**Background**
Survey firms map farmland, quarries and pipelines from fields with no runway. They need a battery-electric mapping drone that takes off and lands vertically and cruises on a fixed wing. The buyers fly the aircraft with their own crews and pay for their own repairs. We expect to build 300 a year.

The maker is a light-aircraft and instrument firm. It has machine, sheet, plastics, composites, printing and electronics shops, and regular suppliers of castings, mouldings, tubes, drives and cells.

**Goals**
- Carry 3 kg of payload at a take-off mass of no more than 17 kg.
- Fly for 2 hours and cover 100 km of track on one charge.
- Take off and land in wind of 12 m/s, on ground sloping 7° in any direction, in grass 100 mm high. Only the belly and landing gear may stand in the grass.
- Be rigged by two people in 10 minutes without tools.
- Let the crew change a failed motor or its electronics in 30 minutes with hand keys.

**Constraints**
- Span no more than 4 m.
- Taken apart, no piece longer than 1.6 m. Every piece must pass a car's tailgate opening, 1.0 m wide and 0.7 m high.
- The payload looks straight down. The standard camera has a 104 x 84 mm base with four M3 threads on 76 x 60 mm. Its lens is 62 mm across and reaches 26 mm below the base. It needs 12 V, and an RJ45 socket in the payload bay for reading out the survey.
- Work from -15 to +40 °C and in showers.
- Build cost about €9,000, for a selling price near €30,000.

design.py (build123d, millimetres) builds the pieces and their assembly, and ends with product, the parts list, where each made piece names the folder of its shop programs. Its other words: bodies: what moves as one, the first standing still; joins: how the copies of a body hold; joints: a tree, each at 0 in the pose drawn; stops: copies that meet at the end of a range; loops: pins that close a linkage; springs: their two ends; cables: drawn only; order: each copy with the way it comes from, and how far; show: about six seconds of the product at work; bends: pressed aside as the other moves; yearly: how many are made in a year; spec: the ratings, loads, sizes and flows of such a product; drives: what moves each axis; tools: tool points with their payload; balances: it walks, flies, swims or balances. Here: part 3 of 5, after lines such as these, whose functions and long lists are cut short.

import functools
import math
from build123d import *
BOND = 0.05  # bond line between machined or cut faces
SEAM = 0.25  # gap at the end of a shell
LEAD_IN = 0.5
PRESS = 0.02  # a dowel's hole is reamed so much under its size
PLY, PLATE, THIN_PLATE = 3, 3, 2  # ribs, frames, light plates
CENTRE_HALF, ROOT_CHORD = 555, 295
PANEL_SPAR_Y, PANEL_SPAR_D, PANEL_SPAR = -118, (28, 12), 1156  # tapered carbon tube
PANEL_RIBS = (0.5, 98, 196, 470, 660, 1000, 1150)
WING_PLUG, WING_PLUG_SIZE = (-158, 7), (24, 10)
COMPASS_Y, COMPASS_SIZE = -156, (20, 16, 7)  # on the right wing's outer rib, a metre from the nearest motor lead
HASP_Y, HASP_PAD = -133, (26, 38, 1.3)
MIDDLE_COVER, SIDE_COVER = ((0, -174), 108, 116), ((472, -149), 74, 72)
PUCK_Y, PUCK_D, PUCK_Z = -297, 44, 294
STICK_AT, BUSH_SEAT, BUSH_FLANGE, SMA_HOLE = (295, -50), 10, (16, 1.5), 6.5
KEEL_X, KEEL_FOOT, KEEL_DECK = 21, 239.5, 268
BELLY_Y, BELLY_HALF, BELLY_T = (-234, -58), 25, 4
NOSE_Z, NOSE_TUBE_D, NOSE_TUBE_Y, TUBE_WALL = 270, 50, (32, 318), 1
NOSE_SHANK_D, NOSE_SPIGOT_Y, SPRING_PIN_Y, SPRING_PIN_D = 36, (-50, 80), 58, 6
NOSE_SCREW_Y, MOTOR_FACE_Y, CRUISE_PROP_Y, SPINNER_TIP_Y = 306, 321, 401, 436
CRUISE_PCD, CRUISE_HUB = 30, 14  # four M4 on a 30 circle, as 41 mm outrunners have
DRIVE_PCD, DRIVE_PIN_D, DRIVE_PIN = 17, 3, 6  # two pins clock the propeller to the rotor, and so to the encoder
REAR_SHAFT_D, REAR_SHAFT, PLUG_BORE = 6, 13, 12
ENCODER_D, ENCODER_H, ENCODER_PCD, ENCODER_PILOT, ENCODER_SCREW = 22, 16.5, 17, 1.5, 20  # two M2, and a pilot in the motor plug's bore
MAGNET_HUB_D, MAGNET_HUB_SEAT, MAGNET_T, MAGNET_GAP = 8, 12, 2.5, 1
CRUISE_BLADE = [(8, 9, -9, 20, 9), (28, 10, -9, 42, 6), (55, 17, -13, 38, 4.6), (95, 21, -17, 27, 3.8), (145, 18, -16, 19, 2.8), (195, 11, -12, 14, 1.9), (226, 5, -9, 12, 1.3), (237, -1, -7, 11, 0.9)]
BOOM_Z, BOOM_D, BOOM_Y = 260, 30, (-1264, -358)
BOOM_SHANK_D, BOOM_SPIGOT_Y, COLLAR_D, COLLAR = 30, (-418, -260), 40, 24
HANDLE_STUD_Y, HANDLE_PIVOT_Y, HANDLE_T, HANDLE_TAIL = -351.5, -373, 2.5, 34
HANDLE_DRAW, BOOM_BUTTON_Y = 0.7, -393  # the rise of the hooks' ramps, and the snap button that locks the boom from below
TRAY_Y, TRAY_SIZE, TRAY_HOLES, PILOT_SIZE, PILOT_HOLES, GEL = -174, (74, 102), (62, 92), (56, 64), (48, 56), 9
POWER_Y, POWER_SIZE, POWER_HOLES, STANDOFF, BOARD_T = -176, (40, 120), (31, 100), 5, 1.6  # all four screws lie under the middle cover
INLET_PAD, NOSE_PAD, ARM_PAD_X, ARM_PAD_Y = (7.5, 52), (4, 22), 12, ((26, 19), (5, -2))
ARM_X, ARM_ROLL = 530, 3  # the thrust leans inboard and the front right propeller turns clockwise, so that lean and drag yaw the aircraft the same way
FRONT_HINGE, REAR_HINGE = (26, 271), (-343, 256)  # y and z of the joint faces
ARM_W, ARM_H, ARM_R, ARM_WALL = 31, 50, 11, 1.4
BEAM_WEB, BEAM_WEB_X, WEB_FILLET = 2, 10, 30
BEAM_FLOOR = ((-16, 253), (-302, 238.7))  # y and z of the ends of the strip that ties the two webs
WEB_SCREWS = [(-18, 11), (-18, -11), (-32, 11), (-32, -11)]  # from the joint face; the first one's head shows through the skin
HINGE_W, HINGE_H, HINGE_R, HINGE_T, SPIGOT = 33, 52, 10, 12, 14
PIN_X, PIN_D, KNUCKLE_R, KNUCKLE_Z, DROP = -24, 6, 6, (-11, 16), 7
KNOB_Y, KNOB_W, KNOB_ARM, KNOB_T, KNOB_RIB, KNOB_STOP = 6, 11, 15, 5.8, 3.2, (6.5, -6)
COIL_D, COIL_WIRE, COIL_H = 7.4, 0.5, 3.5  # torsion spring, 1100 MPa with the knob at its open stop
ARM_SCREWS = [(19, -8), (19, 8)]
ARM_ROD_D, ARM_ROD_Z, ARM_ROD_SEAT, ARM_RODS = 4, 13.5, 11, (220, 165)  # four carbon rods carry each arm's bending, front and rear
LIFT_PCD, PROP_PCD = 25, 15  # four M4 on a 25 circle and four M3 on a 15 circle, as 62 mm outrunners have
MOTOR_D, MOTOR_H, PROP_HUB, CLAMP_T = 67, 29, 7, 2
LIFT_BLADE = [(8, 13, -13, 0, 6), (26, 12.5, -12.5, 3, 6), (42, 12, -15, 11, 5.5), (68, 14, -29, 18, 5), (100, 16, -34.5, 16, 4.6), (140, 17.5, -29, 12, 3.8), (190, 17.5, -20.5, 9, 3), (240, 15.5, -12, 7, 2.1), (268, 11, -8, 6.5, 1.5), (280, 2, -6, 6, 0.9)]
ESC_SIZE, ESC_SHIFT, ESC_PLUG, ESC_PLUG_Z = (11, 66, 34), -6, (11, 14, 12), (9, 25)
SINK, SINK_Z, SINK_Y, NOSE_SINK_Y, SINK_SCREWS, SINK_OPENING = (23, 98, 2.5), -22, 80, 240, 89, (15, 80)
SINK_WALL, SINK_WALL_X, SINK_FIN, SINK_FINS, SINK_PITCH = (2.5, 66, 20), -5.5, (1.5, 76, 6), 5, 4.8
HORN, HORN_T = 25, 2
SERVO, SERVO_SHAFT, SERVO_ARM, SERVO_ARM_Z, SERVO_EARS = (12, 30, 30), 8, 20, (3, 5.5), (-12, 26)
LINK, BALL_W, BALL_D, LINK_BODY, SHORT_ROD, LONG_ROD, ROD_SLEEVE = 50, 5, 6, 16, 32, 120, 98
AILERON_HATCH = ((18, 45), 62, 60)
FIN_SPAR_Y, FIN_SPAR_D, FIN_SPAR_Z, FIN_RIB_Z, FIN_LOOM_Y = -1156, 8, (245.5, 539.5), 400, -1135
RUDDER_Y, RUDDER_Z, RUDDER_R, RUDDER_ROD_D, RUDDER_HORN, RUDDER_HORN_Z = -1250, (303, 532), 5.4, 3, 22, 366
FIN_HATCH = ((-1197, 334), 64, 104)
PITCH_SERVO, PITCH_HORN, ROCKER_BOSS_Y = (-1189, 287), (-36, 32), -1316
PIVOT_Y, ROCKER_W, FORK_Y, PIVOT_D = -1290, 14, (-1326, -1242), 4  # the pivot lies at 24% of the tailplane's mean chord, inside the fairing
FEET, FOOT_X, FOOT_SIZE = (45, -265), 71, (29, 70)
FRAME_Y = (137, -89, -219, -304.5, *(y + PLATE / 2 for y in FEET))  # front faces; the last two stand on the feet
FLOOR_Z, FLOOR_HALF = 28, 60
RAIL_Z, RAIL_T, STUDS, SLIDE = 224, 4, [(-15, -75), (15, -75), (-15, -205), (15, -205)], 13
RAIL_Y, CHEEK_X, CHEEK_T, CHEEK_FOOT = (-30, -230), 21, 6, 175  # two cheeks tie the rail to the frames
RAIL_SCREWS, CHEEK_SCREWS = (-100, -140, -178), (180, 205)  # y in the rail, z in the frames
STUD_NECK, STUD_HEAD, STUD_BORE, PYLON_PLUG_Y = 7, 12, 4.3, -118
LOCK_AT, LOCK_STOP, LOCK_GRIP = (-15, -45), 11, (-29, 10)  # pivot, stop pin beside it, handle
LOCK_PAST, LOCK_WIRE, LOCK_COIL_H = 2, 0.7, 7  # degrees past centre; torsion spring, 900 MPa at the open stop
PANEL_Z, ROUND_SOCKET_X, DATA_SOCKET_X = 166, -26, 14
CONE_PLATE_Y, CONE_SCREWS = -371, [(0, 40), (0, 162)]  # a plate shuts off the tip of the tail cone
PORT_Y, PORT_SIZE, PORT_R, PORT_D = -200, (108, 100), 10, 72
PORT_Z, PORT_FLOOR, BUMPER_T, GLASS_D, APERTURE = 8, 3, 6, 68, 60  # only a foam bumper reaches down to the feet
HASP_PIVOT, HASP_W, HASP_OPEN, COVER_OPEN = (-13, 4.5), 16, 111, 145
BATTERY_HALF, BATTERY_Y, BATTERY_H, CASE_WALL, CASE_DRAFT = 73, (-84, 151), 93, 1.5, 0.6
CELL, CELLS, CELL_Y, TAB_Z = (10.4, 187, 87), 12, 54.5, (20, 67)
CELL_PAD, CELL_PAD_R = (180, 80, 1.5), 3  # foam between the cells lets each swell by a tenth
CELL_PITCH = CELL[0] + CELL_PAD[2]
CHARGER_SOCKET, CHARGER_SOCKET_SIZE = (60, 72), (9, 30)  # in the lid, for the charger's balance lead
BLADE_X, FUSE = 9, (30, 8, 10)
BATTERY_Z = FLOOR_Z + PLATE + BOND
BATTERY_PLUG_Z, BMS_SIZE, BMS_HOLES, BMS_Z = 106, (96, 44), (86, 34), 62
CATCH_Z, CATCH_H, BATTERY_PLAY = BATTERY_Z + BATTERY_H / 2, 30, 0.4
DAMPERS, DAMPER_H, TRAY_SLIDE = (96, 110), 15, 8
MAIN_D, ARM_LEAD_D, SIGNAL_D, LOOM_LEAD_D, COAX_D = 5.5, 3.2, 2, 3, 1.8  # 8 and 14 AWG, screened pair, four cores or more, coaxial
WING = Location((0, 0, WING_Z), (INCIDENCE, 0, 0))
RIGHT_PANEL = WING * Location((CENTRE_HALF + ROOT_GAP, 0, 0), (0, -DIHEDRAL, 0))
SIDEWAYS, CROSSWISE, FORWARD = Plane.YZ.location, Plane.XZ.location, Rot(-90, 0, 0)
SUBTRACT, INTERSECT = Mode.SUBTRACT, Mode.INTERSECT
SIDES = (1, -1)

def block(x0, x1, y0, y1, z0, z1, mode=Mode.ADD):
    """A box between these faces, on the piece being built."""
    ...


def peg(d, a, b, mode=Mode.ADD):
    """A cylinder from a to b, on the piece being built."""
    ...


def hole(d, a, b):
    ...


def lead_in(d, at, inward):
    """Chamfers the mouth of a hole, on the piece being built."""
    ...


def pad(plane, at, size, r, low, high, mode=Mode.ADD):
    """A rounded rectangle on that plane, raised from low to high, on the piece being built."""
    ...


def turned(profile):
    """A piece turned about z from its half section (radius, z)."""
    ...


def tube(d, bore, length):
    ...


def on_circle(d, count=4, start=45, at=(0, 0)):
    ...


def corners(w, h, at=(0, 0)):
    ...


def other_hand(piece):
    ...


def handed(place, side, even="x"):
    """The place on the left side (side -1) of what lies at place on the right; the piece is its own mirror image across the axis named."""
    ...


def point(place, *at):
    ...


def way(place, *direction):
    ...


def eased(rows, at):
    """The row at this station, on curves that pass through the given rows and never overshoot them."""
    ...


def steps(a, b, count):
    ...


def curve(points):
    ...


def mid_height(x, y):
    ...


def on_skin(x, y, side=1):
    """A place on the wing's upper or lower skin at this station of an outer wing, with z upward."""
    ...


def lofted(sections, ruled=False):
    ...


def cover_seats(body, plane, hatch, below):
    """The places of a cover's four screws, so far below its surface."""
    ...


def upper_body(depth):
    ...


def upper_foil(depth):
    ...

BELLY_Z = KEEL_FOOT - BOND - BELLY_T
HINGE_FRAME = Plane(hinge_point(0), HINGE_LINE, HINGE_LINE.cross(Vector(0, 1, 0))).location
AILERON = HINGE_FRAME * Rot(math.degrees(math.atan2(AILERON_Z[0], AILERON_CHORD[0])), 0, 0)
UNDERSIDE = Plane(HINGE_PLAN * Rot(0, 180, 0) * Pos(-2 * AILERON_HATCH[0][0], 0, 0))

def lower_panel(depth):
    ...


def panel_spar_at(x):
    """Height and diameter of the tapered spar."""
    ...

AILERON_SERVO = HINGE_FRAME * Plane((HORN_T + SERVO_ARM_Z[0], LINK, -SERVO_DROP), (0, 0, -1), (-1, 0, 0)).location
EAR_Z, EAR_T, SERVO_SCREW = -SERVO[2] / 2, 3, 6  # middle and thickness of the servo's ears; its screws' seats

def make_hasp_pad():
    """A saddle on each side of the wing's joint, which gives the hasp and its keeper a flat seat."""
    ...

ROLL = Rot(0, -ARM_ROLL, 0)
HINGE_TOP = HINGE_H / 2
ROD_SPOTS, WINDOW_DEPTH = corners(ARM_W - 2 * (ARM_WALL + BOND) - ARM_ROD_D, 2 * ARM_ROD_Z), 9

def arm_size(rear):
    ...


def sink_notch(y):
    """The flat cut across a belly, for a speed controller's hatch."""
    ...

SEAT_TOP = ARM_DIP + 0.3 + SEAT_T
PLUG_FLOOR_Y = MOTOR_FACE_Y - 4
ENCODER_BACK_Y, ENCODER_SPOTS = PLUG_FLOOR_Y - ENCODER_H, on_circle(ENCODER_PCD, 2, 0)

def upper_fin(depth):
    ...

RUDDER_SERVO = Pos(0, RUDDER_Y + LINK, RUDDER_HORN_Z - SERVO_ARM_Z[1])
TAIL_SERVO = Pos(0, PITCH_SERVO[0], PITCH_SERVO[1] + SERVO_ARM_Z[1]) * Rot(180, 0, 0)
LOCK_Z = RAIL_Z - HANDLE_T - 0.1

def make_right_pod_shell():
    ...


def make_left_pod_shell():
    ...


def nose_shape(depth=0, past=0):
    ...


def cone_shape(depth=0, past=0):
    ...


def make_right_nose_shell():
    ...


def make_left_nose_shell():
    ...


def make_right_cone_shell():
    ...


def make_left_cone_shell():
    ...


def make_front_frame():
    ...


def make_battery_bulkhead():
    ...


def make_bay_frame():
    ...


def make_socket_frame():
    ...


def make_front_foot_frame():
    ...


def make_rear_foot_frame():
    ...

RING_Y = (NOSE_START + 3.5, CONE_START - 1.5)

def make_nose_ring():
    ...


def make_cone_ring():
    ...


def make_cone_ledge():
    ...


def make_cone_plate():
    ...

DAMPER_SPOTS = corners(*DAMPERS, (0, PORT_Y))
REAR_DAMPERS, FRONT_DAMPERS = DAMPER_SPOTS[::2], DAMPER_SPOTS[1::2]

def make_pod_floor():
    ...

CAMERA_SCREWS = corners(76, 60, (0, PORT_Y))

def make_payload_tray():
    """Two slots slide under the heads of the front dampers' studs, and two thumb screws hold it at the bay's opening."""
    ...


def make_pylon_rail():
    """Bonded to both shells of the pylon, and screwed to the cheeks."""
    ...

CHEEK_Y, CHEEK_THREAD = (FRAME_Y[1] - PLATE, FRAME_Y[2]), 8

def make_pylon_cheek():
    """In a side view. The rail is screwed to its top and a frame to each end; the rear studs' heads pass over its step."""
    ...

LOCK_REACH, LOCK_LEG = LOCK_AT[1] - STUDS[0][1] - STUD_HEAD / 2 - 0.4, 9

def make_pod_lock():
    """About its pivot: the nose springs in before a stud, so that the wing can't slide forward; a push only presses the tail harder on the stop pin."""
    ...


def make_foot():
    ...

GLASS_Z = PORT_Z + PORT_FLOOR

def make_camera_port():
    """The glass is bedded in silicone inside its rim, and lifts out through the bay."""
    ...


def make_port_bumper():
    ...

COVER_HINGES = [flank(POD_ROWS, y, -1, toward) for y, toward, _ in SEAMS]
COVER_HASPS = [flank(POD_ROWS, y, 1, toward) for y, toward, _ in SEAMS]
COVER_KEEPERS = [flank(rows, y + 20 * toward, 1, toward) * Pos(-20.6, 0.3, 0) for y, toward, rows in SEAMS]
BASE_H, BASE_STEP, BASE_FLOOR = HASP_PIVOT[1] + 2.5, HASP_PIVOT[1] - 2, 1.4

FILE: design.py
KEEPER_H, KEEPER_T, FLAP_W, FLAP_HOLE, LEAF_W = 6, 1.2, HASP_W - 1, 2.1, HASP_W - 0.2
HASP_WASHER = 0.4  # a wave washer's fitted height; it is 0.5 free or more


def pivot_base(stop, wall, pocket):
    """Two cheeks for a pin, and so far behind it a wall that stops the flap."""
    x, z = HASP_PIVOT
    rear, front = x - stop - wall, x + 9.2
    with BuildPart() as base:
        pad(Plane.XY, ((rear - 1) / 2, 0), (-1 - rear, HASP_W + 8), 2.5, 0, BASE_H)
        block(x + 4, 0, -20, 20, BASE_STEP, 10, SUBTRACT)
        pad(Plane.XY, ((x - stop + front) / 2, 0), (front - x + stop, pocket), 1.3, BASE_FLOOR, 10, SUBTRACT)
        hole(2 - PRESS, (x, -20, z), (x, 20, z))
    return base.part


def make_hasp_base():
    return pivot_base(3.2, 3.8, FLAP_W + 2 * HASP_WASHER)


def make_hinge_base():
    return pivot_base(7.6, 3, LEAF_W + 0.5)


def make_hasp():
    """A flap that drops over the keeper's post and snaps into the clip; a wave washer on each side keeps it from rattling, and holds it open."""
    x, z = HASP_PIVOT
    with BuildPart() as flap:
        with BuildSketch(Plane.XY.offset(z - 2)):
            with Locations(((x - 2 + 21) / 2, 0)):
                RectangleRounded(21 - x + 2, FLAP_W, 0.8)
            with Locations((9.7, 0)):
                RectangleRounded(7, 9.4, 1, mode=SUBTRACT)
        extrude(amount=4)
        hole(FLAP_HOLE, (x, -20, z), (x, 20, z))
    return flap.part


FINGER_T, FINGER_END, FINGER_BARB = 1.5, 14, 0.7


def make_hasp_clip():
    """Bonded round the base, where it also traps the pin. Its two fingers close over the flap's edges, and let go at 10 N."""
    x, z = HASP_PIVOT
    low, top, side, edge = BASE_STEP + 0.1, z + 2, HASP_W / 2 + 4.1, FLAP_W / 2 + 0.2
    rear, step, root = x - 7.1, x + 4.1, x + 9
    with BuildPart() as clip:
        with BuildSketch(Plane.XY.offset(low)):
            Polygon((rear - 1.2, 0), (rear, 0), (rear, side), (step, side), (step, edge), (FINGER_END, edge), (FINGER_END, edge + FINGER_T), (root, edge + FINGER_T), (root, side + 1.2), (rear - 1.2, side + 1.2), align=None)
            fillet([v for v in vertices() if v.Y > edge + 0.1 and v.X < 0 and not (v.X == step and abs(v.Y - side) < 0.01)], 1)
        extrude(amount=top - low)
        with BuildSketch(Plane.YZ.offset(FINGER_END)):
            tip = FLAP_W / 2 - FINGER_BARB
            Polygon((edge + FINGER_T, top), (edge + FINGER_T, top + 2.5), (edge, top + 2.5), (tip, top + 0.9), (tip, top + 0.6), (edge, top), align=None)
        extrude(amount=-6)
        mirror(about=Plane.XZ)
    return clip.part


def make_keeper():
    with BuildPart() as keeper:
        pad(Plane.XY, (10, 0), (15, HASP_W + 4), 2.5, 0, KEEPER_T)
        pad(Plane.XY, (10, 0), (6, 8), 1.5, KEEPER_T, KEEPER_H)
    return keeper.part


def make_cover_leaf():
    x, z = HASP_PIVOT
    with BuildPart() as leaf:
        pad(Plane.XY, ((x - 2 + 22) / 2, 0), (22 - x + 2, LEAF_W), 0.8, z - 2, z + 2)
        hole(FLAP_HOLE, (x, -20, z), (x, 20, z))
    return leaf.part


def cover_saddle(end):
    """Gives the leaf a flat seat on the cover."""
    with BuildPart() as saddle:
        pad(Plane.XY, (12.5, 0), (21, HASP_W + 6), 3, -6, HASP_PIVOT[1] - 2.1)
        add(COVER_HINGES[end].inverse() * (nose_shape, cone_shape)[end](-0.1).mirror(Plane.YZ), mode=SUBTRACT)
    return saddle.part


def make_nose_saddle():
    return cover_saddle(0)


def make_cone_saddle():
    return cover_saddle(1)


# ---------------------------------------------------------------- battery
LID_T, LID_PLAY, LID_SINK = 2.5, 0.1, 4.7
LID_SCREWS = [(side * 30, BATTERY_Y[0] + LID_T + 4.5) for side in SIDES]
BATTERY_MID = Plane((0, 0, BATTERY_Z + BATTERY_H / 2), (1, 0, 0), (0, 1, 0))
BMS_Y = BATTERY_Y[0] + LID_T + 6
LID_SEATS = [Pos(BATTERY_MID.origin) * Rot(0, turn, 0) * Pos(*at, BATTERY_H / 2 - CASE_WALL - LID_PLAY) for turn in (180, 0) for at in LID_SCREWS]


def case_half(depth):
    """The battery's upper half, so far under its outside, about the seam; it is open toward the lid."""
    rear, front = BATTERY_Y[0] + LID_T, BATTERY_Y[1] - depth
    with BuildPart() as half:
        with BuildSketch():
            with Locations((0, front - 150)):
                Rectangle(2 * (BATTERY_HALF - depth), 300)
        extrude(amount=BATTERY_H / 2 - 0.04 - depth, taper=CASE_DRAFT)
        fillet([edge for edge in half.edges() if edge.center().Z > 1], 2.5 - depth)
        block(-100, 100, rear, -200, 0, 60, SUBTRACT)
    return half.part


def make_battery_shell():
    with BuildPart() as shell:
        add(case_half(0))
        with BuildSketch():  # square corners for the catches
            with Locations((0, BATTERY_Y[1] - 5)):
                RectangleRounded(2 * BATTERY_HALF, 10, 0.5)
        extrude(amount=CATCH_H / 2 + 1, taper=CASE_DRAFT)
        add(case_half(CASE_WALL), mode=SUBTRACT)
        with Locations(*[(*at, BATTERY_H / 2 - 0.04) for at in LID_SCREWS]):
            CounterSinkHole(1.1, LID_SINK / 2, counter_sink_angle=90)
    return shell.part


def make_battery_lid():
    rear = BATTERY_Y[0]
    with BuildPart() as lid:
        pad(BATTERY_MID, (0, 0), (2 * BATTERY_HALF, BATTERY_H), 3, rear, rear + LID_T)
        pad(BATTERY_MID, (0, 0), (2 * (BATTERY_HALF - CASE_WALL) - 1.1, BATTERY_H - 2 * (CASE_WALL + LID_PLAY)), 2.4, rear, rear + LID_T + 5)
        pad(BATTERY_MID, (0, 0), (2 * (BATTERY_HALF - CASE_WALL) - 4.1, BATTERY_H - 2 * CASE_WALL - 3.3), 1, rear + LID_T, rear + 10, SUBTRACT)
        for x, z in corners(*BMS_HOLES, (0, BMS_Z)):
            peg(7, (x, rear, z), (x, BMS_Y, z))
            hole(3.5, (x, BMS_Y - 5.5, z), (x, BMS_Y, z))
        for seat in LID_SEATS:
            pad(Plane(seat), (0, -0.5), (8, 9), 0.5, -5.5, 0)
            hole(3, point(seat, 0, 0, -5.5), point(seat, 0, 0, 0))  # for an M2 heat-set insert
        pad(Plane.XZ, (0, BATTERY_PLUG_Z), (36.3, 12.3), 2, -rear - 5, -rear + 5, SUBTRACT)
        pad(Plane.XZ, CHARGER_SOCKET, [size + 0.3 for size in CHARGER_SOCKET_SIZE], 2, -rear - 5, -rear + 5, SUBTRACT)
    return lid.part


def make_cell_pad():
    with BuildPart() as foam:
        pad(Plane.XY, (0, 0), CELL_PAD[:2], CELL_PAD_R, 0, CELL_PAD[2])
    return foam.part


def make_battery_catch():
    """The right one, about its middle: the foot bears on the back of the frame, and the arm springs outward over the battery's corner."""
    seat, side, end = FRAME_Y[0] - PLATE - 0.1, BATTERY_HALF + BATTERY_PLAY, BATTERY_Y[1] + 0.1
    root, arm, barb = seat - 4, 1.5, 2.1
    with BuildPart() as catch:
        with BuildSketch(Plane.XY):
            Polygon((side, root - 2), (side + 12, root - 2), (side + 12, seat), (side + 4, seat), (side + 4, root), (side + arm, root), (side + arm, end + 3), (side + 2 * arm, end + 9), (side + arm, end + 9),
                    (side - barb, end + 0.8), (side - barb, end), (side, end), align=None)
            fillet([v for v in vertices() if abs(v.Y - root) < 0.01], 1)
            with Locations((side + 8, root + 1)):
                RectangleRounded(5.6, 3.6, 0.6, mode=SUBTRACT)
        extrude(amount=CATCH_H / 2, both=True)
    return catch.part


def make_battery_guide():
    """A hood on the bulkhead that leads the battery onto its socket, and holds its rear end down."""
    seat, w, h = FRAME_Y[1] + 0.1, 2 * (BATTERY_HALF + BATTERY_PLAY), BATTERY_H + 2 * BATTERY_PLAY
    with BuildPart() as guide:
        pad(BATTERY_MID, (0, 0), (w + 10, h + 10), 8, seat, seat + 2)
        pad(BATTERY_MID, (0, 0), (w + 5, h + 5), 5.5, seat, seat + 22)
        pad(BATTERY_MID, (0, 0), (w, h), 3, seat, seat + 22, SUBTRACT)
        with BuildSketch(BATTERY_MID.offset(seat + 18)):
            RectangleRounded(w, h, 3)
        extrude(amount=4, taper=-20, mode=SUBTRACT)
        block(-90, 90, seat, seat + 22, 0, BATTERY_PLUG_Z - 12, SUBTRACT)
    return guide.part


def board(size, holes, bore):
    with BuildPart() as bare:
        with BuildSketch():
            RectangleRounded(*size, 2)
            with Locations(*corners(*holes)):
                Circle(bore / 2, mode=SUBTRACT)
        extrude(amount=BOARD_T)
    return bare.part


def make_autopilot_board():
    return board(PILOT_SIZE, PILOT_HOLES, 2.7)


# plus and minus of each speed controller's pair: front right and left, rear right and left, nose
MOTOR_PADS = [*([(side * ARM_PAD_X, y) for y in ys] for ys in ARM_PAD_Y for side in SIDES), [(side * NOSE_PAD[0], NOSE_PAD[1]) for side in SIDES]]


def make_power_board():
    with BuildPart() as bare:
        add(board(POWER_SIZE, POWER_HOLES, 3.2))
        with Locations(*[(side * INLET_PAD[0], INLET_PAD[1]) for side in SIDES]):
            Hole(2.2)
        with Locations(*[at for pair in MOTOR_PADS for at in pair]):
            Hole(1.5)
    return bare.part


def make_battery_board():
    return board(BMS_SIZE, BMS_HOLES, 2.7)


# ---------------------------------------------------------------- bought parts
def screw(head, d, length, key):
    with BuildPart() as piece:
        add(turned([(0, -length), (0.38 * d, -length), (d / 2, 0.12 * d - length), (d / 2, 0), *head]))
        with BuildSketch(Plane.XY.offset(head[-1][1])):
            RegularPolygon(key / 2, 6, major_radius=False)
        extrude(amount=-0.55 * head[-1][1], mode=SUBTRACT)
    return piece.part


def cap_screw(d, length):
    r, key = {2: (1.9, 1.5), 3: (2.75, 2.5), 4: (3.5, 3)}[d]
    return screw([(r, 0), (r, 0.9 * d), (0.92 * r, d), (0, d)], d, length, key)


def button_screw(d, length):
    r, high, key = {2.5: (2.35, 1.4, 1.5), 3: (2.85, 1.65, 2)}[d]
    return screw([(r, 0), (r, 0.15 * high), (0.9 * r, 0.42 * high), (0.7 * r, 0.78 * high), (0.42 * r, high), (0, high)], d, length, key)


def make_lid_screw():
    """ISO 10642, M2 x 6; z = 0 is the top of its head."""
    with BuildPart() as piece:
        add(turned([(0, -6), (0.8, -6), (1, -5.8), (1, -1.24), (2.24, 0), (0, 0)]))
        with BuildSketch():
            RegularPolygon(0.65, 6, major_radius=False)
        extrude(amount=-0.75, mode=SUBTRACT)
    return piece.part


def shoulder_screw(shoulder, d=4):
    """The thread is a size under the shoulder; z = 0 is the face that the shoulder seats on."""
    core, (long, head, high, key) = (d - 1) / 2, {4: (4, 3.5, 2.5, 2), 5: (6, 4.5, 3.5, 3)}[d]
    top = shoulder + high
    with BuildPart() as piece:
        add(turned([(0, -long), (core - 0.3, -long), (core, 0.3 - long), (core, 0), (d / 2 - 0.01, 0), (d / 2 - 0.01, shoulder), (head, shoulder), (head, top - 0.3), (head - 0.3, top), (0, top)]))
        with BuildSketch(Plane.XY.offset(top)):
            RegularPolygon(key / 2, 6, major_radius=False)
        extrude(amount=-0.8 * key, mode=SUBTRACT)
    return piece.part


def dowel(d, length):
    edge = d / 10
    return turned([(0, 0), (d / 2 - edge, 0), (d / 2, edge), (d / 2, length - edge), (d / 2 - edge, length), (0, length)])


def make_insert(thread=2.5):
    return turned([(thread / 2, 0), (thread / 2 + 0.5, 0), (thread / 2 + 0.5, -4), (thread / 2, -4)])

def make_rod_nut():
    """ISO 4032, M2."""
    with BuildPart() as nut:
        with BuildSketch():
            RegularPolygon(2, 6, major_radius=False)
        extrude(amount=1.6)
        add(turned([(1, 0), (2, 0), (2.31, 0.25), (2.31, 1.35), (2, 1.6), (1, 1.6)]), mode=INTERSECT)
    return nut.part


def make_cable_clip():
    """Its foot lies on z = 0; it grips the leads one above another between its two fingers."""
    with BuildPart() as clip:
        pad(Plane.XY, (0, 0), (12, 6), 1, 0, 1)
        block(-3, 3, -2.8, 2.8, 0, 16.5)
        block(-4, 4, -ARM_LEAD_D / 2, ARM_LEAD_D / 2, 4.5, 20, SUBTRACT)
    return clip.part


def make_e_clip():
    with BuildPart() as clip:
        add(tube(11, 5, 0.7))
        block(0, 6, -2.05, 2.05, 0, 1, SUBTRACT)
    return clip.part


def thumb_screw(length):
    with BuildPart() as piece:
        add(turned([(0, -length), (1.6, -length), (2, 0.4 - length), (2, 0), (4, 0), (4, 6), (8, 6), (8, 9), (7.5, 9.5), (0, 9.5)]))
        with BuildSketch(Plane.XY.offset(6)):
            with PolarLocations(8.3, 16):
                Circle(0.8)
        extrude(amount=4, mode=SUBTRACT)
    return piece.part


def make_knob_spring():
    """Five and a half turns, with one leg down into the hinge and one up into the knob."""
    with BuildPart() as spring:
        add(tube(COIL_D + COIL_WIRE, COIL_D - COIL_WIRE, COIL_H - 0.1))
        peg(COIL_WIRE - 0.02, (COIL_D / 2, 0, -2.5), (COIL_D / 2, 0, 1))
        peg(COIL_WIRE - 0.02, (-COIL_D / 2, 0, 1), (-COIL_D / 2, 0, COIL_H + 2))
    return spring.part


def make_lock_spring():
    """Under the pod's lock; one leg hooks into the lever, and the other bears on the stop pin."""
    wire, top = LOCK_WIRE - 0.02, LOCK_COIL_H
    with BuildPart() as spring:
        add(tube(6.6, 5.2, top))
        peg(wire, (0, -2.7, top - 0.5), (0, -LOCK_LEG - 0.2, top - 0.5))
        peg(wire + 0.04, (0, -LOCK_LEG, top - 1), (0, -LOCK_LEG, top + 2.4))
        peg(wire, (2.5, -1.33, 0.5), (LOCK_STOP + 2, -1.33, 0.5))
    return spring.part


def square_tube(side, bore, length, nose=0, mouth=0):
    """With a chamfer outside at both ends, or in the bore."""
    with BuildPart() as piece:
        pad(Plane.XY, (0, 0), (side, side), 1.5, 0, length)
        pad(Plane.XY, (0, 0), (bore, bore), 0.8, 0, length, SUBTRACT)
        ends = piece.faces().filter_by(Plane.XY)
        chamfer([edge for end in ends for edge in (end.outer_wire() if nose else end.inner_wires()[0]).edges()], nose or mouth)
    return piece.part


def make_panel_spar():
    (root, tip), wall = PANEL_SPAR_D, 0.9
    return turned([(root / 2 - wall, 0), (root / 2, 0), (tip / 2, PANEL_SPAR), (tip / 2 - wall, PANEL_SPAR)])


def make_nose_tube():
    with BuildPart() as piece:
        peg(NOSE_TUBE_D, (0, 0, NOSE_TUBE_Y[0]), (0, 0, NOSE_TUBE_Y[1]))
        hole(NOSE_TUBE_D - 2 * TUBE_WALL, (0, 0, 0), (0, 0, 400))
        hole(SPRING_PIN_D + 0.1, (0, -30, SPRING_PIN_Y), (0, 30, SPRING_PIN_Y))
        hole(3.2, (0, -30, NOSE_SCREW_Y), (0, 30, NOSE_SCREW_Y))
        hole(3.2, (-30, 0, NOSE_SCREW_Y), (30, 0, NOSE_SCREW_Y))
        pad(Plane(FORWARD.inverse() * SIDEWAYS), *sink_notch(NOSE_SINK_Y), 1.5, -20, 20, SUBTRACT)
    return piece.part


def make_boom():
    with BuildPart() as piece:
        peg(BOOM_D, (0, 0, BOOM_Y[0]), (0, 0, BOOM_Y[1]))
        hole(BOOM_D - 2 * TUBE_WALL, (0, 0, -1300), (0, 0, 0))
        hole(FIN_SPAR_D + 0.1, (0, -30, FIN_SPAR_Y), (0, 30, FIN_SPAR_Y))
        hole(12, (0, -30, FIN_LOOM_Y), (0, 0, FIN_LOOM_Y))
        hole(SPRING_PIN_D + 0.1, (0, 0, BOOM_BUTTON_Y), (0, 30, BOOM_BUTTON_Y))
    return piece.part


def snap_button(wall, r, sides):
    """A bent leaf that bears on the wall of a bore, with a button on one leg or on both, which stands out of a tube of this radius."""
    with BuildPart() as piece:
        with BuildSketch(Plane.YZ):
            leg = [(0, -21), (3, -20), (wall, -5), (wall, 5), (wall - 0.5, 5), (wall - 0.5, -4.75), (2.8, -19.5), (0, -20.45)]
            Polygon(*leg[:-1], leg[-1], *[(-y, z) for y, z in leg[-2:0:-1]], align=None)
        extrude(amount=3.5, both=True)
        for side in sides:
            add(Rot(-90 * side, 0, 0) * turned([(0, wall), (2.95, wall), (2.95, r + 0.5), (2, r + 1.7), (0, r + 2)]))
    return piece.part


def make_spring_pin():
    return snap_button(NOSE_TUBE_D / 2 - TUBE_WALL - 2.15, NOSE_TUBE_D / 2, SIDES)


def make_boom_button():
    return snap_button(BOOM_D / 2 - TUBE_WALL - 2, BOOM_D / 2, (-1,))


def make_lift_stator():
    with BuildPart() as stator:
        add(turned([(4.05, 0), (22, 0), (23, 3.5), (16, 3.5), (16, 8), (31, 8), (31, 21), (9, 21), (9, 23), (4.05, 23)]))
        with BuildSketch(Plane.XY.offset(8)):  # slots between the wound teeth
            with PolarLocations(26, 12):
                Rectangle(10.2, 2)
        extrude(amount=13, mode=SUBTRACT)
        for x, y in on_circle(LIFT_PCD):
            hole(4, (x, y, 0), (x, y, 7))
    return stator.part


def make_lift_rotor():
    r = MOTOR_D / 2
    with BuildPart() as rotor:
        add(turned([(0, 1), (4, 1), (4, 23.2), (10.5, 23.2), (r - 2, 22), (r - 2, 5), (r, 5), (r, 23), (r - 3, 25), (12, 27.5), (12, MOTOR_H), (2, MOTOR_H), (2, MOTOR_H + PROP_HUB + CLAMP_T), (0, MOTOR_H + PROP_HUB + CLAMP_T)]))
        with BuildSketch(Plane.XY.offset(21.5)):  # windows between the spokes
            with PolarLocations(0, 6):
                Polygon((15, -4.5), (27, -11), (29.5, 0), (27, 11), (15, 4.5), align=None)
        extrude(amount=8, mode=SUBTRACT)
        for x, y in on_circle(PROP_PCD):
            hole(3, (x, y, 23), (x, y, MOTOR_H))
    return rotor.part


def propeller(rows, hub_d, hub, bore):
    """Two blades along y that turn clockwise seen from +z."""
    sections = []
    for r in [rows[0][0] + (rows[-1][0] - rows[0][0]) * (s + math.sin(math.pi * s) / 8) for s in steps(0, 1, 17)]:
        _, lead, trail, pitch, thick = eased(rows, r)
        chord = (lead - trail) / math.cos(math.radians(pitch))
        top, bottom = ([(lead - chord * u, side * thick * (0.5 + 0.12 * side) * share) for u, share in ((0, 0), (0.04, 0.5), (0.15, 0.88), (0.35, 1), (0.6, 0.8), (0.82, 0.45), (1, 0.08))] for side in SIDES)
        shift = lead / math.cos(math.radians(pitch)) - lead
        sections.append(Location((0, r, hub / 2), (0, -pitch, 0)) * CROSSWISE * Pos(shift, 0) * Wire([curve(top), Edge.make_line(top[-1], bottom[-1]), curve(bottom)]))
    with BuildPart() as piece:
        peg(hub_d, (0, 0, 0), (0, 0, hub))
        with PolarLocations(0, 2):
            add(lofted(sections))
        for low, high in ((-10, 0), (hub, hub + 10)):
            hole(hub_d + 1.5, (0, 0, low), (0, 0, high))
        hole(bore, (0, 0, 0), (0, 0, hub))
    return piece.part


def make_clockwise_propeller():
    with BuildPart() as piece:
        add(propeller(LIFT_BLADE, 32, PROP_HUB, 4.05))
        for x, y in on_circle(PROP_PCD):
            hole(3.1, (x, y, 0), (x, y, PROP_HUB))
    return piece.part


def make_anticlockwise_propeller():
    return other_hand(make_clockwise_propeller())


def make_cruise_propeller():
    with BuildPart() as piece:
        add(other_hand(propeller(CRUISE_BLADE, 28, CRUISE_HUB, 8.05)))
        for at in on_circle(DRIVE_PCD, 2, 90):  # in line with the blades, so that they lie level either way round
            hole(DRIVE_PIN_D + 0.2, (*at, 0), (*at, DRIVE_PIN + 1))
    return piece.part


def make_cruise_stator():
    with BuildPart() as stator:
        add(turned([(3.05, 0), (23, 0), (24.5, 3), (24.5, 7), (9, 7), (9, 8), (20.5, 8), (20.5, 38), (13, 38), (13, 37), (3.05, 37)]))
        for x, y in on_circle(CRUISE_PCD):
            hole(4, (x, y, 0), (x, y, 7))
    return stator.part


def make_cruise_rotor():
    seat = CRUISE_PROP_Y - CRUISE_HUB / 2 - MOTOR_FACE_Y
    with BuildPart() as rotor:
        peg(REAR_SHAFT_D, (0, 0, -REAR_SHAFT), (0, 0, 1))
        chamfer(rotor.edges().sort_by(Axis.Z)[0], LEAD_IN)
        add(turned([(0, 1), (3, 1), (3, 37.2), (12, 37.2), (12, 41), (21.5, 39), (21.5, 8), (24.5, 8), (24.5, 46), (17, 56), (11, 57), (11, 62), (7, 64), (7, seat - 4), (12, seat - 3), (12, seat), (4, seat),
                    (4, seat + CRUISE_HUB + 10), (3.4, seat + CRUISE_HUB + 11), (0, seat + CRUISE_HUB + 11)]))
        for x, y in on_circle(34, 6, 0):  # cooling holes
            hole(8, (x, y, 38), (x, y, 60))
        with Locations(*[(*at, seat - LEAD_IN) for at in on_circle(DRIVE_PCD, 2, 0)]):
            add(dowel(DRIVE_PIN_D, DRIVE_PIN + LEAD_IN))
    return rotor.part


def make_cruise_encoder():
    """z = 0 is the face that bears on the motor plug's floor; the sensor lies in the closed end, over the magnet."""
    r, pilot, bore = ENCODER_D / 2, PLUG_BORE / 2 - 0.1, MAGNET_HUB_D / 2 + MAGNET_GAP
    floor = MOTOR_FACE_Y - PLUG_FLOOR_Y - REAR_SHAFT - MAGNET_T - MAGNET_GAP
    with BuildPart() as case:
        add(turned([(0, -ENCODER_H), (r, -ENCODER_H), (r, 0), (pilot, 0), (pilot, ENCODER_PILOT - LEAD_IN), (pilot - LEAD_IN, ENCODER_PILOT), (bore, ENCODER_PILOT), (bore, floor), (0, floor)]))
        for at in ENCODER_SPOTS:
            hole(2.4, (*at, -ENCODER_H), (*at, 0))
    return case.part


def make_encoder_magnet():
    """A cup with a diametric magnet in its bottom; z = 0 seats on the end of the shaft."""
    with BuildPart() as hub:
        peg(MAGNET_HUB_D, (0, 0, -MAGNET_T), (0, 0, MAGNET_HUB_SEAT))
        hole(REAR_SHAFT_D + 0.04, (0, 0, 0), (0, 0, MAGNET_HUB_SEAT))
        lead_in(REAR_SHAFT_D + 0.04, (0, 0, MAGNET_HUB_SEAT), (0, 0, -1))
    return hub.part


def make_speed_controller():
    """It stands on edge; the sockets for the motor's plug and, over it, the supply's lie in one end."""
    thick, long, high = ESC_SIZE
    with BuildPart() as piece:
        pad(Plane.XY, (0, 0), (thick, long), 1, 0, high)
        for z in ESC_PLUG_Z:
            pad(Plane.XZ, (0, z), (ESC_PLUG[0] - 4, ESC_PLUG[1] - 4), 1.5, -long / 2, 6.2 - long / 2, SUBTRACT)
    return piece.part


def make_servo_case():
    thick, long, high = SERVO
    with BuildPart() as case:
        pad(Plane.XY, (0, long / 2 - SERVO_SHAFT), (thick, long), 1.5, -high, 0)
        pad(Plane.YZ, (sum(SERVO_EARS) / 2, EAR_Z), (SERVO_EARS[1] - SERVO_EARS[0] + 6, 8), 3, -EAR_T / 2, EAR_T / 2)
        for y in SERVO_EARS:
            hole(2, (-5, y, EAR_Z), (5, y, EAR_Z))
        hole(5.06, (0, 0, -8), (0, 0, 0))
    return case.part


def make_servo_arm():
    with BuildPart() as arm:
        with BuildSketch(Plane.XY.offset(SERVO_ARM_Z[0])):
            Circle(4)
            with Locations((SERVO_ARM, 0)):
                Circle(2.6)
            make_hull()
        extrude(amount=SERVO_ARM_Z[1] - SERVO_ARM_Z[0])
        peg(5, (0, 0, -7.95), (0, 0, SERVO_ARM_Z[0]))
        peg(7.5, (0, 0, 0.1), (0, 0, SERVO_ARM_Z[0]))
        hole(2, (SERVO_ARM, 0, 0), (SERVO_ARM, 0, 10))
    return arm.part


def make_link_ball():
    with BuildPart() as ball:
        Sphere(BALL_D / 2)
        Box(10, 10, BALL_W, mode=INTERSECT)
        hole(2.05, (0, 0, -5), (0, 0, 5))
    return ball.part


def make_ball_link():
    with BuildPart() as link:
        peg(8.6, (0, 0, -1.3), (0, 0, 1.3))
        block(3, 7, -1.7, 1.7, -1.3, 1.3)
        peg(4.2, (6, 0, 0), (LINK_BODY, 0, 0))
        Sphere(BALL_D / 2 + 0.03, mode=SUBTRACT)
        hole(2, (7, 0, 0), (LINK_BODY, 0, 0))
    return link.part


def plug(size, long, nose):
    """A rectangular plug: its body behind z = 0 and its nose before it."""
    with BuildPart() as piece:
        pad(Plane.XY, (0, 0), size, 2, -long, 0)
        pad(Plane.XY, (0, 0), (size[0] - 4.2, size[1] - 4.2), 1.5, 0, nose)
    return piece.part


def socket(size, long, deep):
    with BuildPart() as piece:
        pad(Plane.XY, (0, 0), size, 2, 0, long)
        pad(Plane.XY, (0, 0), (size[0] - 4, size[1] - 4), 1.5, 0, deep, SUBTRACT)
    return piece.part


def make_wing_plug():
    return plug((WING_PLUG_SIZE[0] + 4, WING_PLUG_SIZE[1] + 4), 10, 7.5)


def make_wing_socket():
    return socket((WING_PLUG_SIZE[0] + 4, WING_PLUG_SIZE[1] + 4), 11, 7.5)


def make_battery_plug():
    with BuildPart() as piece:
        add(plug((36, 12), 12, 9))
        for side in SIDES:  # solder blades
            block(side * (BLADE_X - 1.5), side * BLADE_X, -4, 4, -24, -12)
    return piece.part


def make_battery_strap():
    """A loop of webbing whose tail is bonded to the battery's face."""
    with BuildPart() as strap:
        with BuildSketch():
            with Locations((0, 6)):
                SlotOverall(44, 12)
                SlotOverall(41.6, 9.6, mode=SUBTRACT)
        extrude(amount=10, both=True)
    return strap.part


def make_payload_plug():
    return turned([(0, 2), (4.95, 2), (4.95, 8.1), (7.5, 8.1), (7.5, 16), (5.5, 18), (5.5, 26), (3.5, 30), (0, 30)])


def make_battery_socket():
    with BuildPart() as piece:
        pad(Plane.XY, (0, 0), (40, 16), 2, 0, 20)
        pad(Plane.XY, (0, 0), (32, 8), 1.5, 0, 9.5, SUBTRACT)
    return piece.part


PYLON_PLUG_Z = RAIL_Z - 7


def make_pylon_plug():
    with BuildPart() as piece:
        block(-14, 14, -9, 9, PYLON_PLUG_Z - 5, BELLY_Z - BOND)
        block(-12, 12, -19, -9, PYLON_PLUG_Z - 3.5, PYLON_PLUG_Z + 3.5)
    return piece.part


def make_pylon_socket():
    with BuildPart() as piece:
        block(-15, 15, -33, -9.2, PYLON_PLUG_Z - 6, RAIL_Z - BOND)
        block(-12.1, 12.1, -19.3, -9, PYLON_PLUG_Z - 3.6, PYLON_PLUG_Z + 3.6, SUBTRACT)
    return piece.part


SOCKET_LENGTH, PLUG_END = 14, 29


def round_socket(seat, d):
    return turned([(0, 0), (seat / 2 - 0.5, 0), (seat / 2, 0.5), (seat / 2, SOCKET_LENGTH), (d / 2, SOCKET_LENGTH), (d / 2, 7), (0, 7)])


def round_plug(d):
    return turned([(0, 7), (d / 2, 7), (d / 2, SOCKET_LENGTH), (d / 2 + 1, SOCKET_LENGTH), (d / 2 + 1, PLUG_END - 3), (d / 2 - 1, PLUG_END), (0, PLUG_END)])


def make_satellite_antenna():
    r = PUCK_D / 2
    return turned([(0, 0), (r, 0), (r, 4), (r - 1, 4.5), (r - 2, 17), (r - 4, 20), (0, 20.5)])


def make_stick_antenna():
    return turned([(0, 9), (3.15, 9), (3.15, 0), (5, 0), (5, -8), (6.5, -9), (6.5, -42), (5, -56), (4.2, -80), (3.2, -118), (2, -121), (0, -121)])


def make_module():
    with BuildPart() as piece:
        pad(Plane.XY, (0, 0), (46, 42), 3, 0, 2.5)
        pad(Plane.XY, (0, 0), (40, 36), 1.5, 2.5, 8.5)
    return piece.part


def make_pitot_head():
    return turned([(1, 0), (3.95, 0), (3.95, 15), (4.5, 15), (4.5, 35), (4, 36), (4, 62), (5, 63), (5, 72), (2, 85), (1, 85)])


def make_tip_light():
    with BuildPart() as lamp:
        pad(Plane.XY, (0, 0), (10, 62), 4.9, -2, 3.5)
        fillet(lamp.edges().group_by(Axis.Z)[-1], 2.5)
    return lamp.part


def make_cell():
    thick, long, high = CELL
    with BuildPart() as cell:
        pad(Plane.XZ, (0, high / 2), (thick, high), 2, -long / 2, long / 2)
        for z in TAB_Z:
            block(-0.25, 0.25, -long / 2 - 10, -long / 2, z - 10, z + 10)
    return cell.part


def slab(w, long, high):
    with BuildPart() as piece:
        pad(Plane.XY, (0, 0), (w, long), 1, 0, high)
    return piece.part


def buffer(d, high, thread, stud, deep, waist):
    """A soft mount with a stud below, a tapped hole above, and a waist that sets its rate."""
    r, core, cup = d / 2, thread / 2, high - deep - 0.4
    return turned([(0, -stud), (core, -stud), (core, 0), (r, 0), (r, 0.6), (waist / 2, 1.2), (waist / 2, cup - 0.6), (r, cup), (r, high), (core, high), (core, high - deep), (0, high - deep)])


def make_camera():
    with BuildPart() as camera:
        pad(Plane.XY, (0, 0), (104, 84), 8, 0, 68)
        add(turned([(0, -20), (24, -20), (26, -26), (30, -26), (30, -8), (31, -8), (31, 0), (0, 0)]))
        for x, y in CAMERA_SCREWS:
            hole(3, (x, y - PORT_Y, 0), (x, y - PORT_Y, 8))
    return camera.part


def make_payload_socket():
    return turned([(0, -14), (6, -14), (6, 0), (9, 0), (9, 2), (7, 2), (7, 8), (5, 8), (5, 2), (0, 2)])


def make_data_socket():
    with BuildPart() as piece:
        block(-8, 8, -7.5, 7.5, -24, PLATE)
        block(-16, 16, -9, 9, -4, 0)
        block(-5.9, 5.9, -3.5, 3.5, -10, 5, SUBTRACT)
        block(-3, 3, -6, 0, -10, 5, SUBTRACT)
        for x, y in corners(26, 12):
            hole(2.5, (x, y, -4), (x, y, 0))
    return piece.part


# ---------------------------------------------------------------- places of the copies
def both(place, even="x"):
    return [handed(place, side, even) for side in SIDES]


def facing(at, z, x=None):
    return (Plane(at, x, z) if x else Plane(at, z_dir=z)).location


def spanning(x, at):
    """In the centre wing, with z along the span."""
    return WING * Pos(x, *at) * SIDEWAYS


PANELS = both(RIGHT_PANEL)
NOSE_AXIS, BOOM_AXIS = Pos(0, 0, NOSE_Z) * FORWARD, Pos(0, 0, BOOM_Z) * FORWARD

# arms: front right, front left, rear right, rear left
ARMS = ("front right", "front left", "rear right", "rear left")
HANDS, REAR = (1, -1, -1, 1), (False, False, True, True)
HINGES = [Pos(side * ARM_X, *hinge) * Rot(0, 0, turn) for hinge, turn in ((FRONT_HINGE, 0), (REAR_HINGE, 180)) for side in SIDES]


def on_hinges(place, even="x"):
    return [base * handed(place, hand, even) for base, hand in zip(HINGES, HANDS)]


SHELLS = on_hinges(ROLL)
SEATS = [shell * Pos(0, arm_size(rear)[0], 0) for shell, rear in zip(SHELLS, REAR)]
MOTORS = [seat * Pos(0, 0, SEAT_TOP) for seat in SEATS]
ARM_CAPS = [shell * Pos(0, sum(arm_size(rear)) + SEAM, 0) for shell, rear in zip(SHELLS, REAR)]
SPREADERS = [*(shell * Pos(0, SINK_Y, SINK_Z) for shell in SHELLS), Location((0, NOSE_SINK_Y, NOSE_Z + SINK_Z), (0, 0, 180))]
CONTROLLERS = [sink * Pos(SINK_WALL_X + (SINK_WALL[0] + ESC_SIZE[0]) / 2 + BOND, ESC_SHIFT, 0.1) for sink in SPREADERS]
ROD_SEATS = [[shell * Pos(x, HINGE_T + SPIGOT - ARM_ROD_SEAT + 0.1, z) * FORWARD for shell in pair for x, z in ROD_SPOTS] for pair in (SHELLS[:2], SHELLS[2:])]
WEB_SEATS = [[base * facing((side * (BEAM_WEB_X + BEAM_WEB), *at), (side, 0, 0)) for at in WEB_SCREWS] for base in HINGES for side in SIDES]
FLOOR_WAY = Vector(0, *BEAM_FLOOR[0]) - Vector(0, *BEAM_FLOOR[1])
BEAM_FLOORS = both(facing(Vector(ARM_X, *BEAM_FLOOR[1]) + FLOOR_WAY / 2, (0, -FLOOR_WAY.Z, FLOOR_WAY.Y), (1, 0, 0)) * Pos(0, 0, -PLATE / 2))
KNOBS = on_hinges(Pos(0, KNOB_Y, HINGE_TOP))
HINGE_PINS = on_hinges(Pos(PIN_X, 0, HINGE_TOP))

# control surfaces: right aileron, left aileron, rudder, tailplane
SURFACES = ("right aileron", "left aileron", "rudder", "tailplane")
AILERONS = both(RIGHT_PANEL * AILERON)
TAILPLANE = Pos(0, 0, BOOM_Z)
ROCKER = Pos(0, PIVOT_Y, BOOM_Z) * SIDEWAYS
SERVOS = [*both(RIGHT_PANEL * AILERON_SERVO), RUDDER_SERVO, TAIL_SERVO]
SERVO_ARMS = [*both(RIGHT_PANEL * AILERON_SERVO, "y"), RUDDER_SERVO, TAIL_SERVO]
# each ball's z points to its screw's head
UNDER_ARM, OVER_ARM = facing((SERVO_ARM, 0, SERVO_ARM_Z[0] - BALL_W / 2), (0, 0, -1)), Pos(SERVO_ARM, 0, SERVO_ARM_Z[1] + BALL_W / 2)
SERVO_BALLS = [arm * (OVER_ARM if k == 2 else UNDER_ARM) for k, arm in enumerate(SERVO_ARMS)]
HORN_BALLS = [*both(RIGHT_PANEL * HINGE_FRAME * facing((HORN_T + BALL_W / 2, 0, -HORN), (1, 0, 0))), Pos(RUDDER_HORN, RUDDER_Y, RUDDER_HORN_Z + BALL_W / 2), ROCKER * Pos(*PITCH_HORN, (ROCKER_W + BALL_W) / 2)]


def link_toward(ball, other):
    along = (other.position - ball.position).normalized()
    axis = Vector(way(ball, 0, 0, 1))
    return facing(ball.position, axis - along * axis.dot(along), along)


SERVO_LINKS = [link_toward(a, b) for a, b in zip(SERVO_BALLS, HORN_BALLS)]
HORN_LINKS = [link_toward(b, a) for a, b in zip(SERVO_BALLS, HORN_BALLS)]
RODS = [link * facing((((a.position - b.position).length - long) / 2, 0, 0), (-1, 0, 0)) for link, a, b, long in zip(HORN_LINKS, SERVO_BALLS, HORN_BALLS, (SHORT_ROD,) * 3 + (LONG_ROD,))]
TAPER = Rot(0, 0.6, 0)  # the fall of an outer wing's upper skin toward the tip
INNER_PAD, OUTER_PAD = WING * Pos(CENTRE_HALF - HASP_PAD[0] / 2, 0, 0) * on_skin(0, HASP_Y), RIGHT_PANEL * Pos(HASP_PAD[0] / 2, 0, 0) * on_skin(HASP_PAD[0] / 2, HASP_Y) * TAPER
HASP_BASES = [*both(INNER_PAD * Pos(HASP_PAD[0] / 2, 0, HASP_PAD[2] + BOND), "y"), *COVER_HASPS]
KEEPERS = [*both(OUTER_PAD * Pos(-HASP_PAD[0] / 2 - 0.2, 0, HASP_PAD[2] + BOND), "y"), *COVER_KEEPERS]
HASPS = ("right wing hasp", "left wing hasp", "nose hasp", "cone hasp")
HASP_PINS = [base * facing((HASP_PIVOT[0], -HASP_W / 2 - 4, HASP_PIVOT[1]), (0, 1, 0)) for base in HASP_BASES + COVER_HINGES]
HANDLE_PINS = [facing((side * COLLAR_D / 2, y, BOOM_Z), (side, 0, 0)) for y in (HANDLE_PIVOT_Y, HANDLE_STUD_Y) for side in SIDES]
CELL_X, CELL_Z = [(k - (CELLS - 1) / 2) * CELL_PITCH for k in range(CELLS)], BATTERY_Z + CASE_WALL + 0.1
BLADE_Y = BATTERY_Y[0] + 20
BMS = facing((0, BMS_Y, BMS_Z), (0, 1, 0), (1, 0, 0))
POWER_BOARD = Pos(0, POWER_Y, BELLY_Z + BELLY_T + STANDOFF)
TRAY = Pos(0, TRAY_Y, KEEL_DECK + BOND)
AUTOPILOT = TRAY * Pos(0, 0, PLATE + GEL)
TRAY_Z = FLOOR_Z + PLATE + DAMPER_H
SOCKET_PANEL = FRAME_Y[3] - PLATE
STICK = WING * Pos(STICK_AT[0], 0, 0) * on_skin(0, STICK_AT[1], -1)
# the sockets lie flush in the spigots' tips, where fingers reach their plugs
NOSE_PLUG, BOOM_PLUG = NOSE_AXIS * Pos(0, 0, NOSE_SPIGOT_Y[1] - SOCKET_LENGTH), BOOM_AXIS * Pos(0, 0, BOOM_SPIGOT_Y[0] + SOCKET_LENGTH) * Rot(180, 0, 0)
CLEATS = [place for end in SIDES for place in both(TRAY * Pos(TRAY_HOLES[0] / 2, end * TRAY_HOLES[1] / 2, 0), "y")]
MODULES = both(WING * Pos(*SIDE_COVER[0], -6.4))
FRAMES = [Pos(0, y, 0) * CROSSWISE for y in FRAME_Y]
CHEEK_SEATS = [facing((side * CHEEK_X, y + out * PLATE, z), (0, out, 0)) for y, out in zip(CHEEK_Y, SIDES) for side in SIDES for z in CHEEK_SCREWS]
ARM_SEATS = [shell * facing((side * ARM_W / 2, y, z), (side, 0, 0)) for shell in SHELLS for side in SIDES for y, z in ARM_SCREWS]
COMPASS = Pos(PANEL_RIBS[5] - BOND - COMPASS_SIZE[0] / 2, COMPASS_Y, mid_height(PANEL_RIBS[5], COMPASS_Y))


def ribs(place, thick):
    """The places of a flat piece on the right and on the left."""
    return [middle * Pos(0, 0, -thick / 2) for middle in both(place * Pos(0, 0, thick / 2), "z")]


def on_aileron(*stations):
    """Places along the hinge line, on the right and on the left."""
    return [place for x in stations for place in both(RIGHT_PANEL * AILERON * Pos(x, 0, 0) * SIDEWAYS)]


def hatch_seats(below):
    """The screws of the middle, right and left covers, of the two servo hatches and of the fin's hatch."""
    side = [WING * seat for seat in cover_seats(upper_foil, Plane.XY, SIDE_COVER, below)]
    servo = [RIGHT_PANEL * seat for seat in cover_seats(lower_panel, UNDERSIDE, AILERON_HATCH, below)]
    return [*(WING * seat for seat in cover_seats(upper_body, Plane.XY, MIDDLE_COVER, below)), *(handed(seat, s) for seats in (side, servo) for s in SIDES for seat in seats),
            *cover_seats(upper_fin, Plane.YZ, FIN_HATCH, below)]


def copies(piece, places):
    return [place * piece for place in places]


if __name__ == "__main__":
    spar_way = Vector(PANEL_SPAR, 0, panel_spar_at(PANEL_SPAR)[0] - panel_spar_at(0)[0])
    plain, mirrored = [k for k in range(4) if HANDS[k] > 0], [k for k in range(4) if HANDS[k] < 0]
    assembly = Compound(children=[
        # pod
        Pos(0, 0, FLOOR_Z) * make_pod_floor(),  # Pod floor-1
        FRAMES[0] * make_front_frame(),  # Front frame-1
        FRAMES[1] * make_battery_bulkhead(),  # Battery bulkhead-1
        FRAMES[2] * make_bay_frame(),  # Bay frame-1
        FRAMES[3] * make_socket_frame(),  # Socket frame-1
        FRAMES[4] * make_front_foot_frame(),  # Front foot frame-1
        FRAMES[5] * make_rear_foot_frame(),  # Rear foot frame-1
        Pos(0, 0, RAIL_Z) * make_pylon_rail(),  # Pylon rail-1
        *copies(make_pylon_cheek(), ribs(Pos(CHEEK_X - CHEEK_T / 2, 0, 0) * SIDEWAYS, CHEEK_T)),  # Pylon cheek
        *copies(button_screw(3, 10), [Pos(side * CHEEK_X, y, RAIL_Z + RAIL_T) for side in SIDES for y in RAIL_SCREWS]),  # Rail screw
        *copies(tube(7, 3.2, 0.5), CHEEK_SEATS),  # Cheek washer
        *copies(button_screw(3, 10), [seat * Pos(0, 0, 0.5) for seat in CHEEK_SEATS]),  # Cheek screw
        Pos(*LOCK_AT, LOCK_Z) * make_pod_lock(),  # Pod lock-1
        Pos(*LOCK_AT, LOCK_Z - 0.3 - LOCK_COIL_H) * make_lock_spring(),  # Lock spring-1
        Pos(LOCK_AT[0] + LOCK_STOP, LOCK_AT[1], RAIL_Z + RAIL_T - 16) * dowel(2, 16),  # Lock stop-1
        facing((*LOCK_AT, RAIL_Z), (0, 0, -1)) * shoulder_screw(10),  # Lock screw-1
        Pos(0, PYLON_PLUG_Y, 0) * make_pylon_socket(),  # Pylon socket-1
        facing((0, BATTERY_Y[0] - 0.5, BATTERY_PLUG_Z), (0, -1, 0), (1, 0, 0)) * make_battery_socket(),  # Battery socket-1
        facing((ROUND_SOCKET_X, SOCKET_PANEL, PANEL_Z), (0, -1, 0)) * make_payload_socket(),  # Payload socket-1
        facing((ROUND_SOCKET_X, SOCKET_PANEL, PANEL_Z), (0, -1, 0)) * make_payload_plug(),  # Payload plug-1
        facing((ROUND_SOCKET_X, FRAME_Y[3], PANEL_Z), (0, 1, 0)) * tube(16, 12, 3),  # Socket nut-1
        facing((DATA_SOCKET_X, FRAME_Y[3], PANEL_Z), (0, -1, 0), (1, 0, 0)) * make_data_socket(),  # Data socket-1
        *copies(button_screw(2.5, 6), [facing((x, SOCKET_PANEL, z), (0, -1, 0)) for x, z in corners(26, 12, (DATA_SOCKET_X, PANEL_Z))]),  # Socket screw
        *copies(buffer(15, DAMPER_H, 4, 4, 6.5, 7), [Pos(*at, FLOOR_Z + PLATE) for at in DAMPER_SPOTS]),  # Payload damper
        Pos(0, 0, TRAY_Z) * make_payload_tray(),  # Payload tray-1
        *copies(shoulder_screw(2.5, 5), [Pos(*at, TRAY_Z) for at in FRONT_DAMPERS]),  # Tray stud
        *copies(thumb_screw(8), [Pos(*at, TRAY_Z + THIN_PLATE) for at in REAR_DAMPERS]),  # Tray screw
        Pos(0, PORT_Y, TRAY_Z + THIN_PLATE) * make_camera(),  # Camera-1
        *copies(button_screw(3, 8), [facing((*at, TRAY_Z), (0, 0, -1)) for at in CAMERA_SCREWS]),  # Camera screw
        make_right_pod_shell(),  # Right pod shell-1
        make_left_pod_shell(),  # Left pod shell-1
        make_camera_port(),  # Camera port-1

        Pos(0, PORT_Y, GLASS_Z + 0.1) * turned([(0, 0), (GLASS_D / 2, 0), (GLASS_D / 2, 2), (0, 2)]),  # Window-1
        Pos(0, PORT_Y, PORT_Z - BOND - BUMPER_T) * make_port_bumper(),  # Port bumper-1
        *copies(make_foot(), [Pos(0, y, 0) * Rot(0, 0, turn) for y in FEET for turn in (0, 180)]),  # Foot
        make_right_nose_shell(),  # Right nose shell-1
        make_left_nose_shell(),  # Left nose shell-1
        Pos(0, RING_Y[0], 0) * CROSSWISE * make_nose_ring(),  # Nose ring-1
        COVER_HINGES[0] * make_nose_saddle(),  # Nose saddle-1
        make_right_cone_shell(),  # Right cone shell-1
        make_left_cone_shell(),  # Left cone shell-1
        Pos(0, RING_Y[1], 0) * CROSSWISE * make_cone_ring(),  # Cone ring-1
        Pos(0, CONE_PLATE_Y, 0) * CROSSWISE * make_cone_ledge(),  # Cone ledge-1
        Pos(0, CONE_PLATE_Y + THIN_PLATE, 0) * CROSSWISE * make_cone_plate(),  # Cone plate-1
        *copies(button_screw(3, 6), [facing((x, CONE_PLATE_Y + THIN_PLATE, z), (0, 1, 0)) for x, z in CONE_SCREWS]),  # Cone screw
        COVER_HINGES[1] * make_cone_saddle(),  # Cone saddle-1
        *copies(make_cover_leaf(), COVER_HINGES),  # Cover leaf
        *copies(make_hinge_base(), COVER_HINGES),  # Hinge base
        *copies(make_hasp_base(), HASP_BASES),  # Hasp base
        *copies(make_hasp(), HASP_BASES),  # Hasp
        *copies(dowel(2, HASP_W + 8), HASP_PINS),  # Hasp pin
        *copies(tube(5, 2.2, HASP_WASHER), [base * facing((HASP_PIVOT[0], side * FLAP_W / 2, HASP_PIVOT[1]), (0, side, 0)) for base in HASP_BASES for side in SIDES]),  # Hasp washer
        *copies(make_hasp_clip(), HASP_BASES),  # Hasp clip
        *copies(make_keeper(), KEEPERS),  # Keeper
        *copies(make_hasp_pad(), both(INNER_PAD) + both(OUTER_PAD)),  # Hasp pad
        # battery
        *copies(make_battery_shell(), [Pos(BATTERY_MID.origin) * Rot(0, turn, 0) * Pos(0, 0, 0.04) for turn in (180, 0)]),  # Battery shell
        make_battery_lid(),  # Battery lid-1
        *copies(make_insert(2), LID_SEATS),  # Lid insert
        *copies(make_lid_screw(), [seat * Pos(0, 0, LID_PLAY + CASE_WALL - 0.11) for seat in LID_SEATS]),  # Lid screw
        *copies(make_cell(), [Pos(x, CELL_Y, CELL_Z) for x in CELL_X]),  # Cell
        *copies(make_cell_pad(), [Pos(x + CELL[0] / 2, CELL_Y, CELL_Z + CELL[2] / 2) * SIDEWAYS for x in CELL_X[:-1]]),  # Cell pad
        Pos(0, CELL_Y, CELL_Z + CELL[2] + 0.05) * slab(120, 170, 0.5),  # Heater film-1
        BMS * make_battery_board(),  # Battery board-1
        *copies(button_screw(2.5, 6), [BMS * Pos(*at, BOARD_T) for at in corners(*BMS_HOLES)]),  # Board screw
        *copies(make_insert(), [BMS * Pos(*at, 0) for at in corners(*BMS_HOLES)]),  # Board insert
        facing((0, BATTERY_Y[0], BATTERY_PLUG_Z), (0, -1, 0), (1, 0, 0)) * make_battery_plug(),  # Battery plug-1
        facing((CHARGER_SOCKET[0], BATTERY_Y[0], CHARGER_SOCKET[1]), (0, 1, 0), (1, 0, 0)) * socket(CHARGER_SOCKET_SIZE, 9, 6),  # Balance socket-1
        Pos(BLADE_X + BOND + FUSE[0] / 2, BLADE_Y, BATTERY_PLUG_Z - FUSE[2] / 2) * slab(*FUSE),  # Fuse-1
        *copies(make_battery_strap(), both(Pos(BATTERY_HALF / 2, BATTERY_Y[1] + BOND, CATCH_Z))),  # Battery strap
        *copies(make_battery_catch(), both(Pos(0, 0, CATCH_Z), "z")),  # Battery catch
        make_battery_guide(),  # Battery guide-1
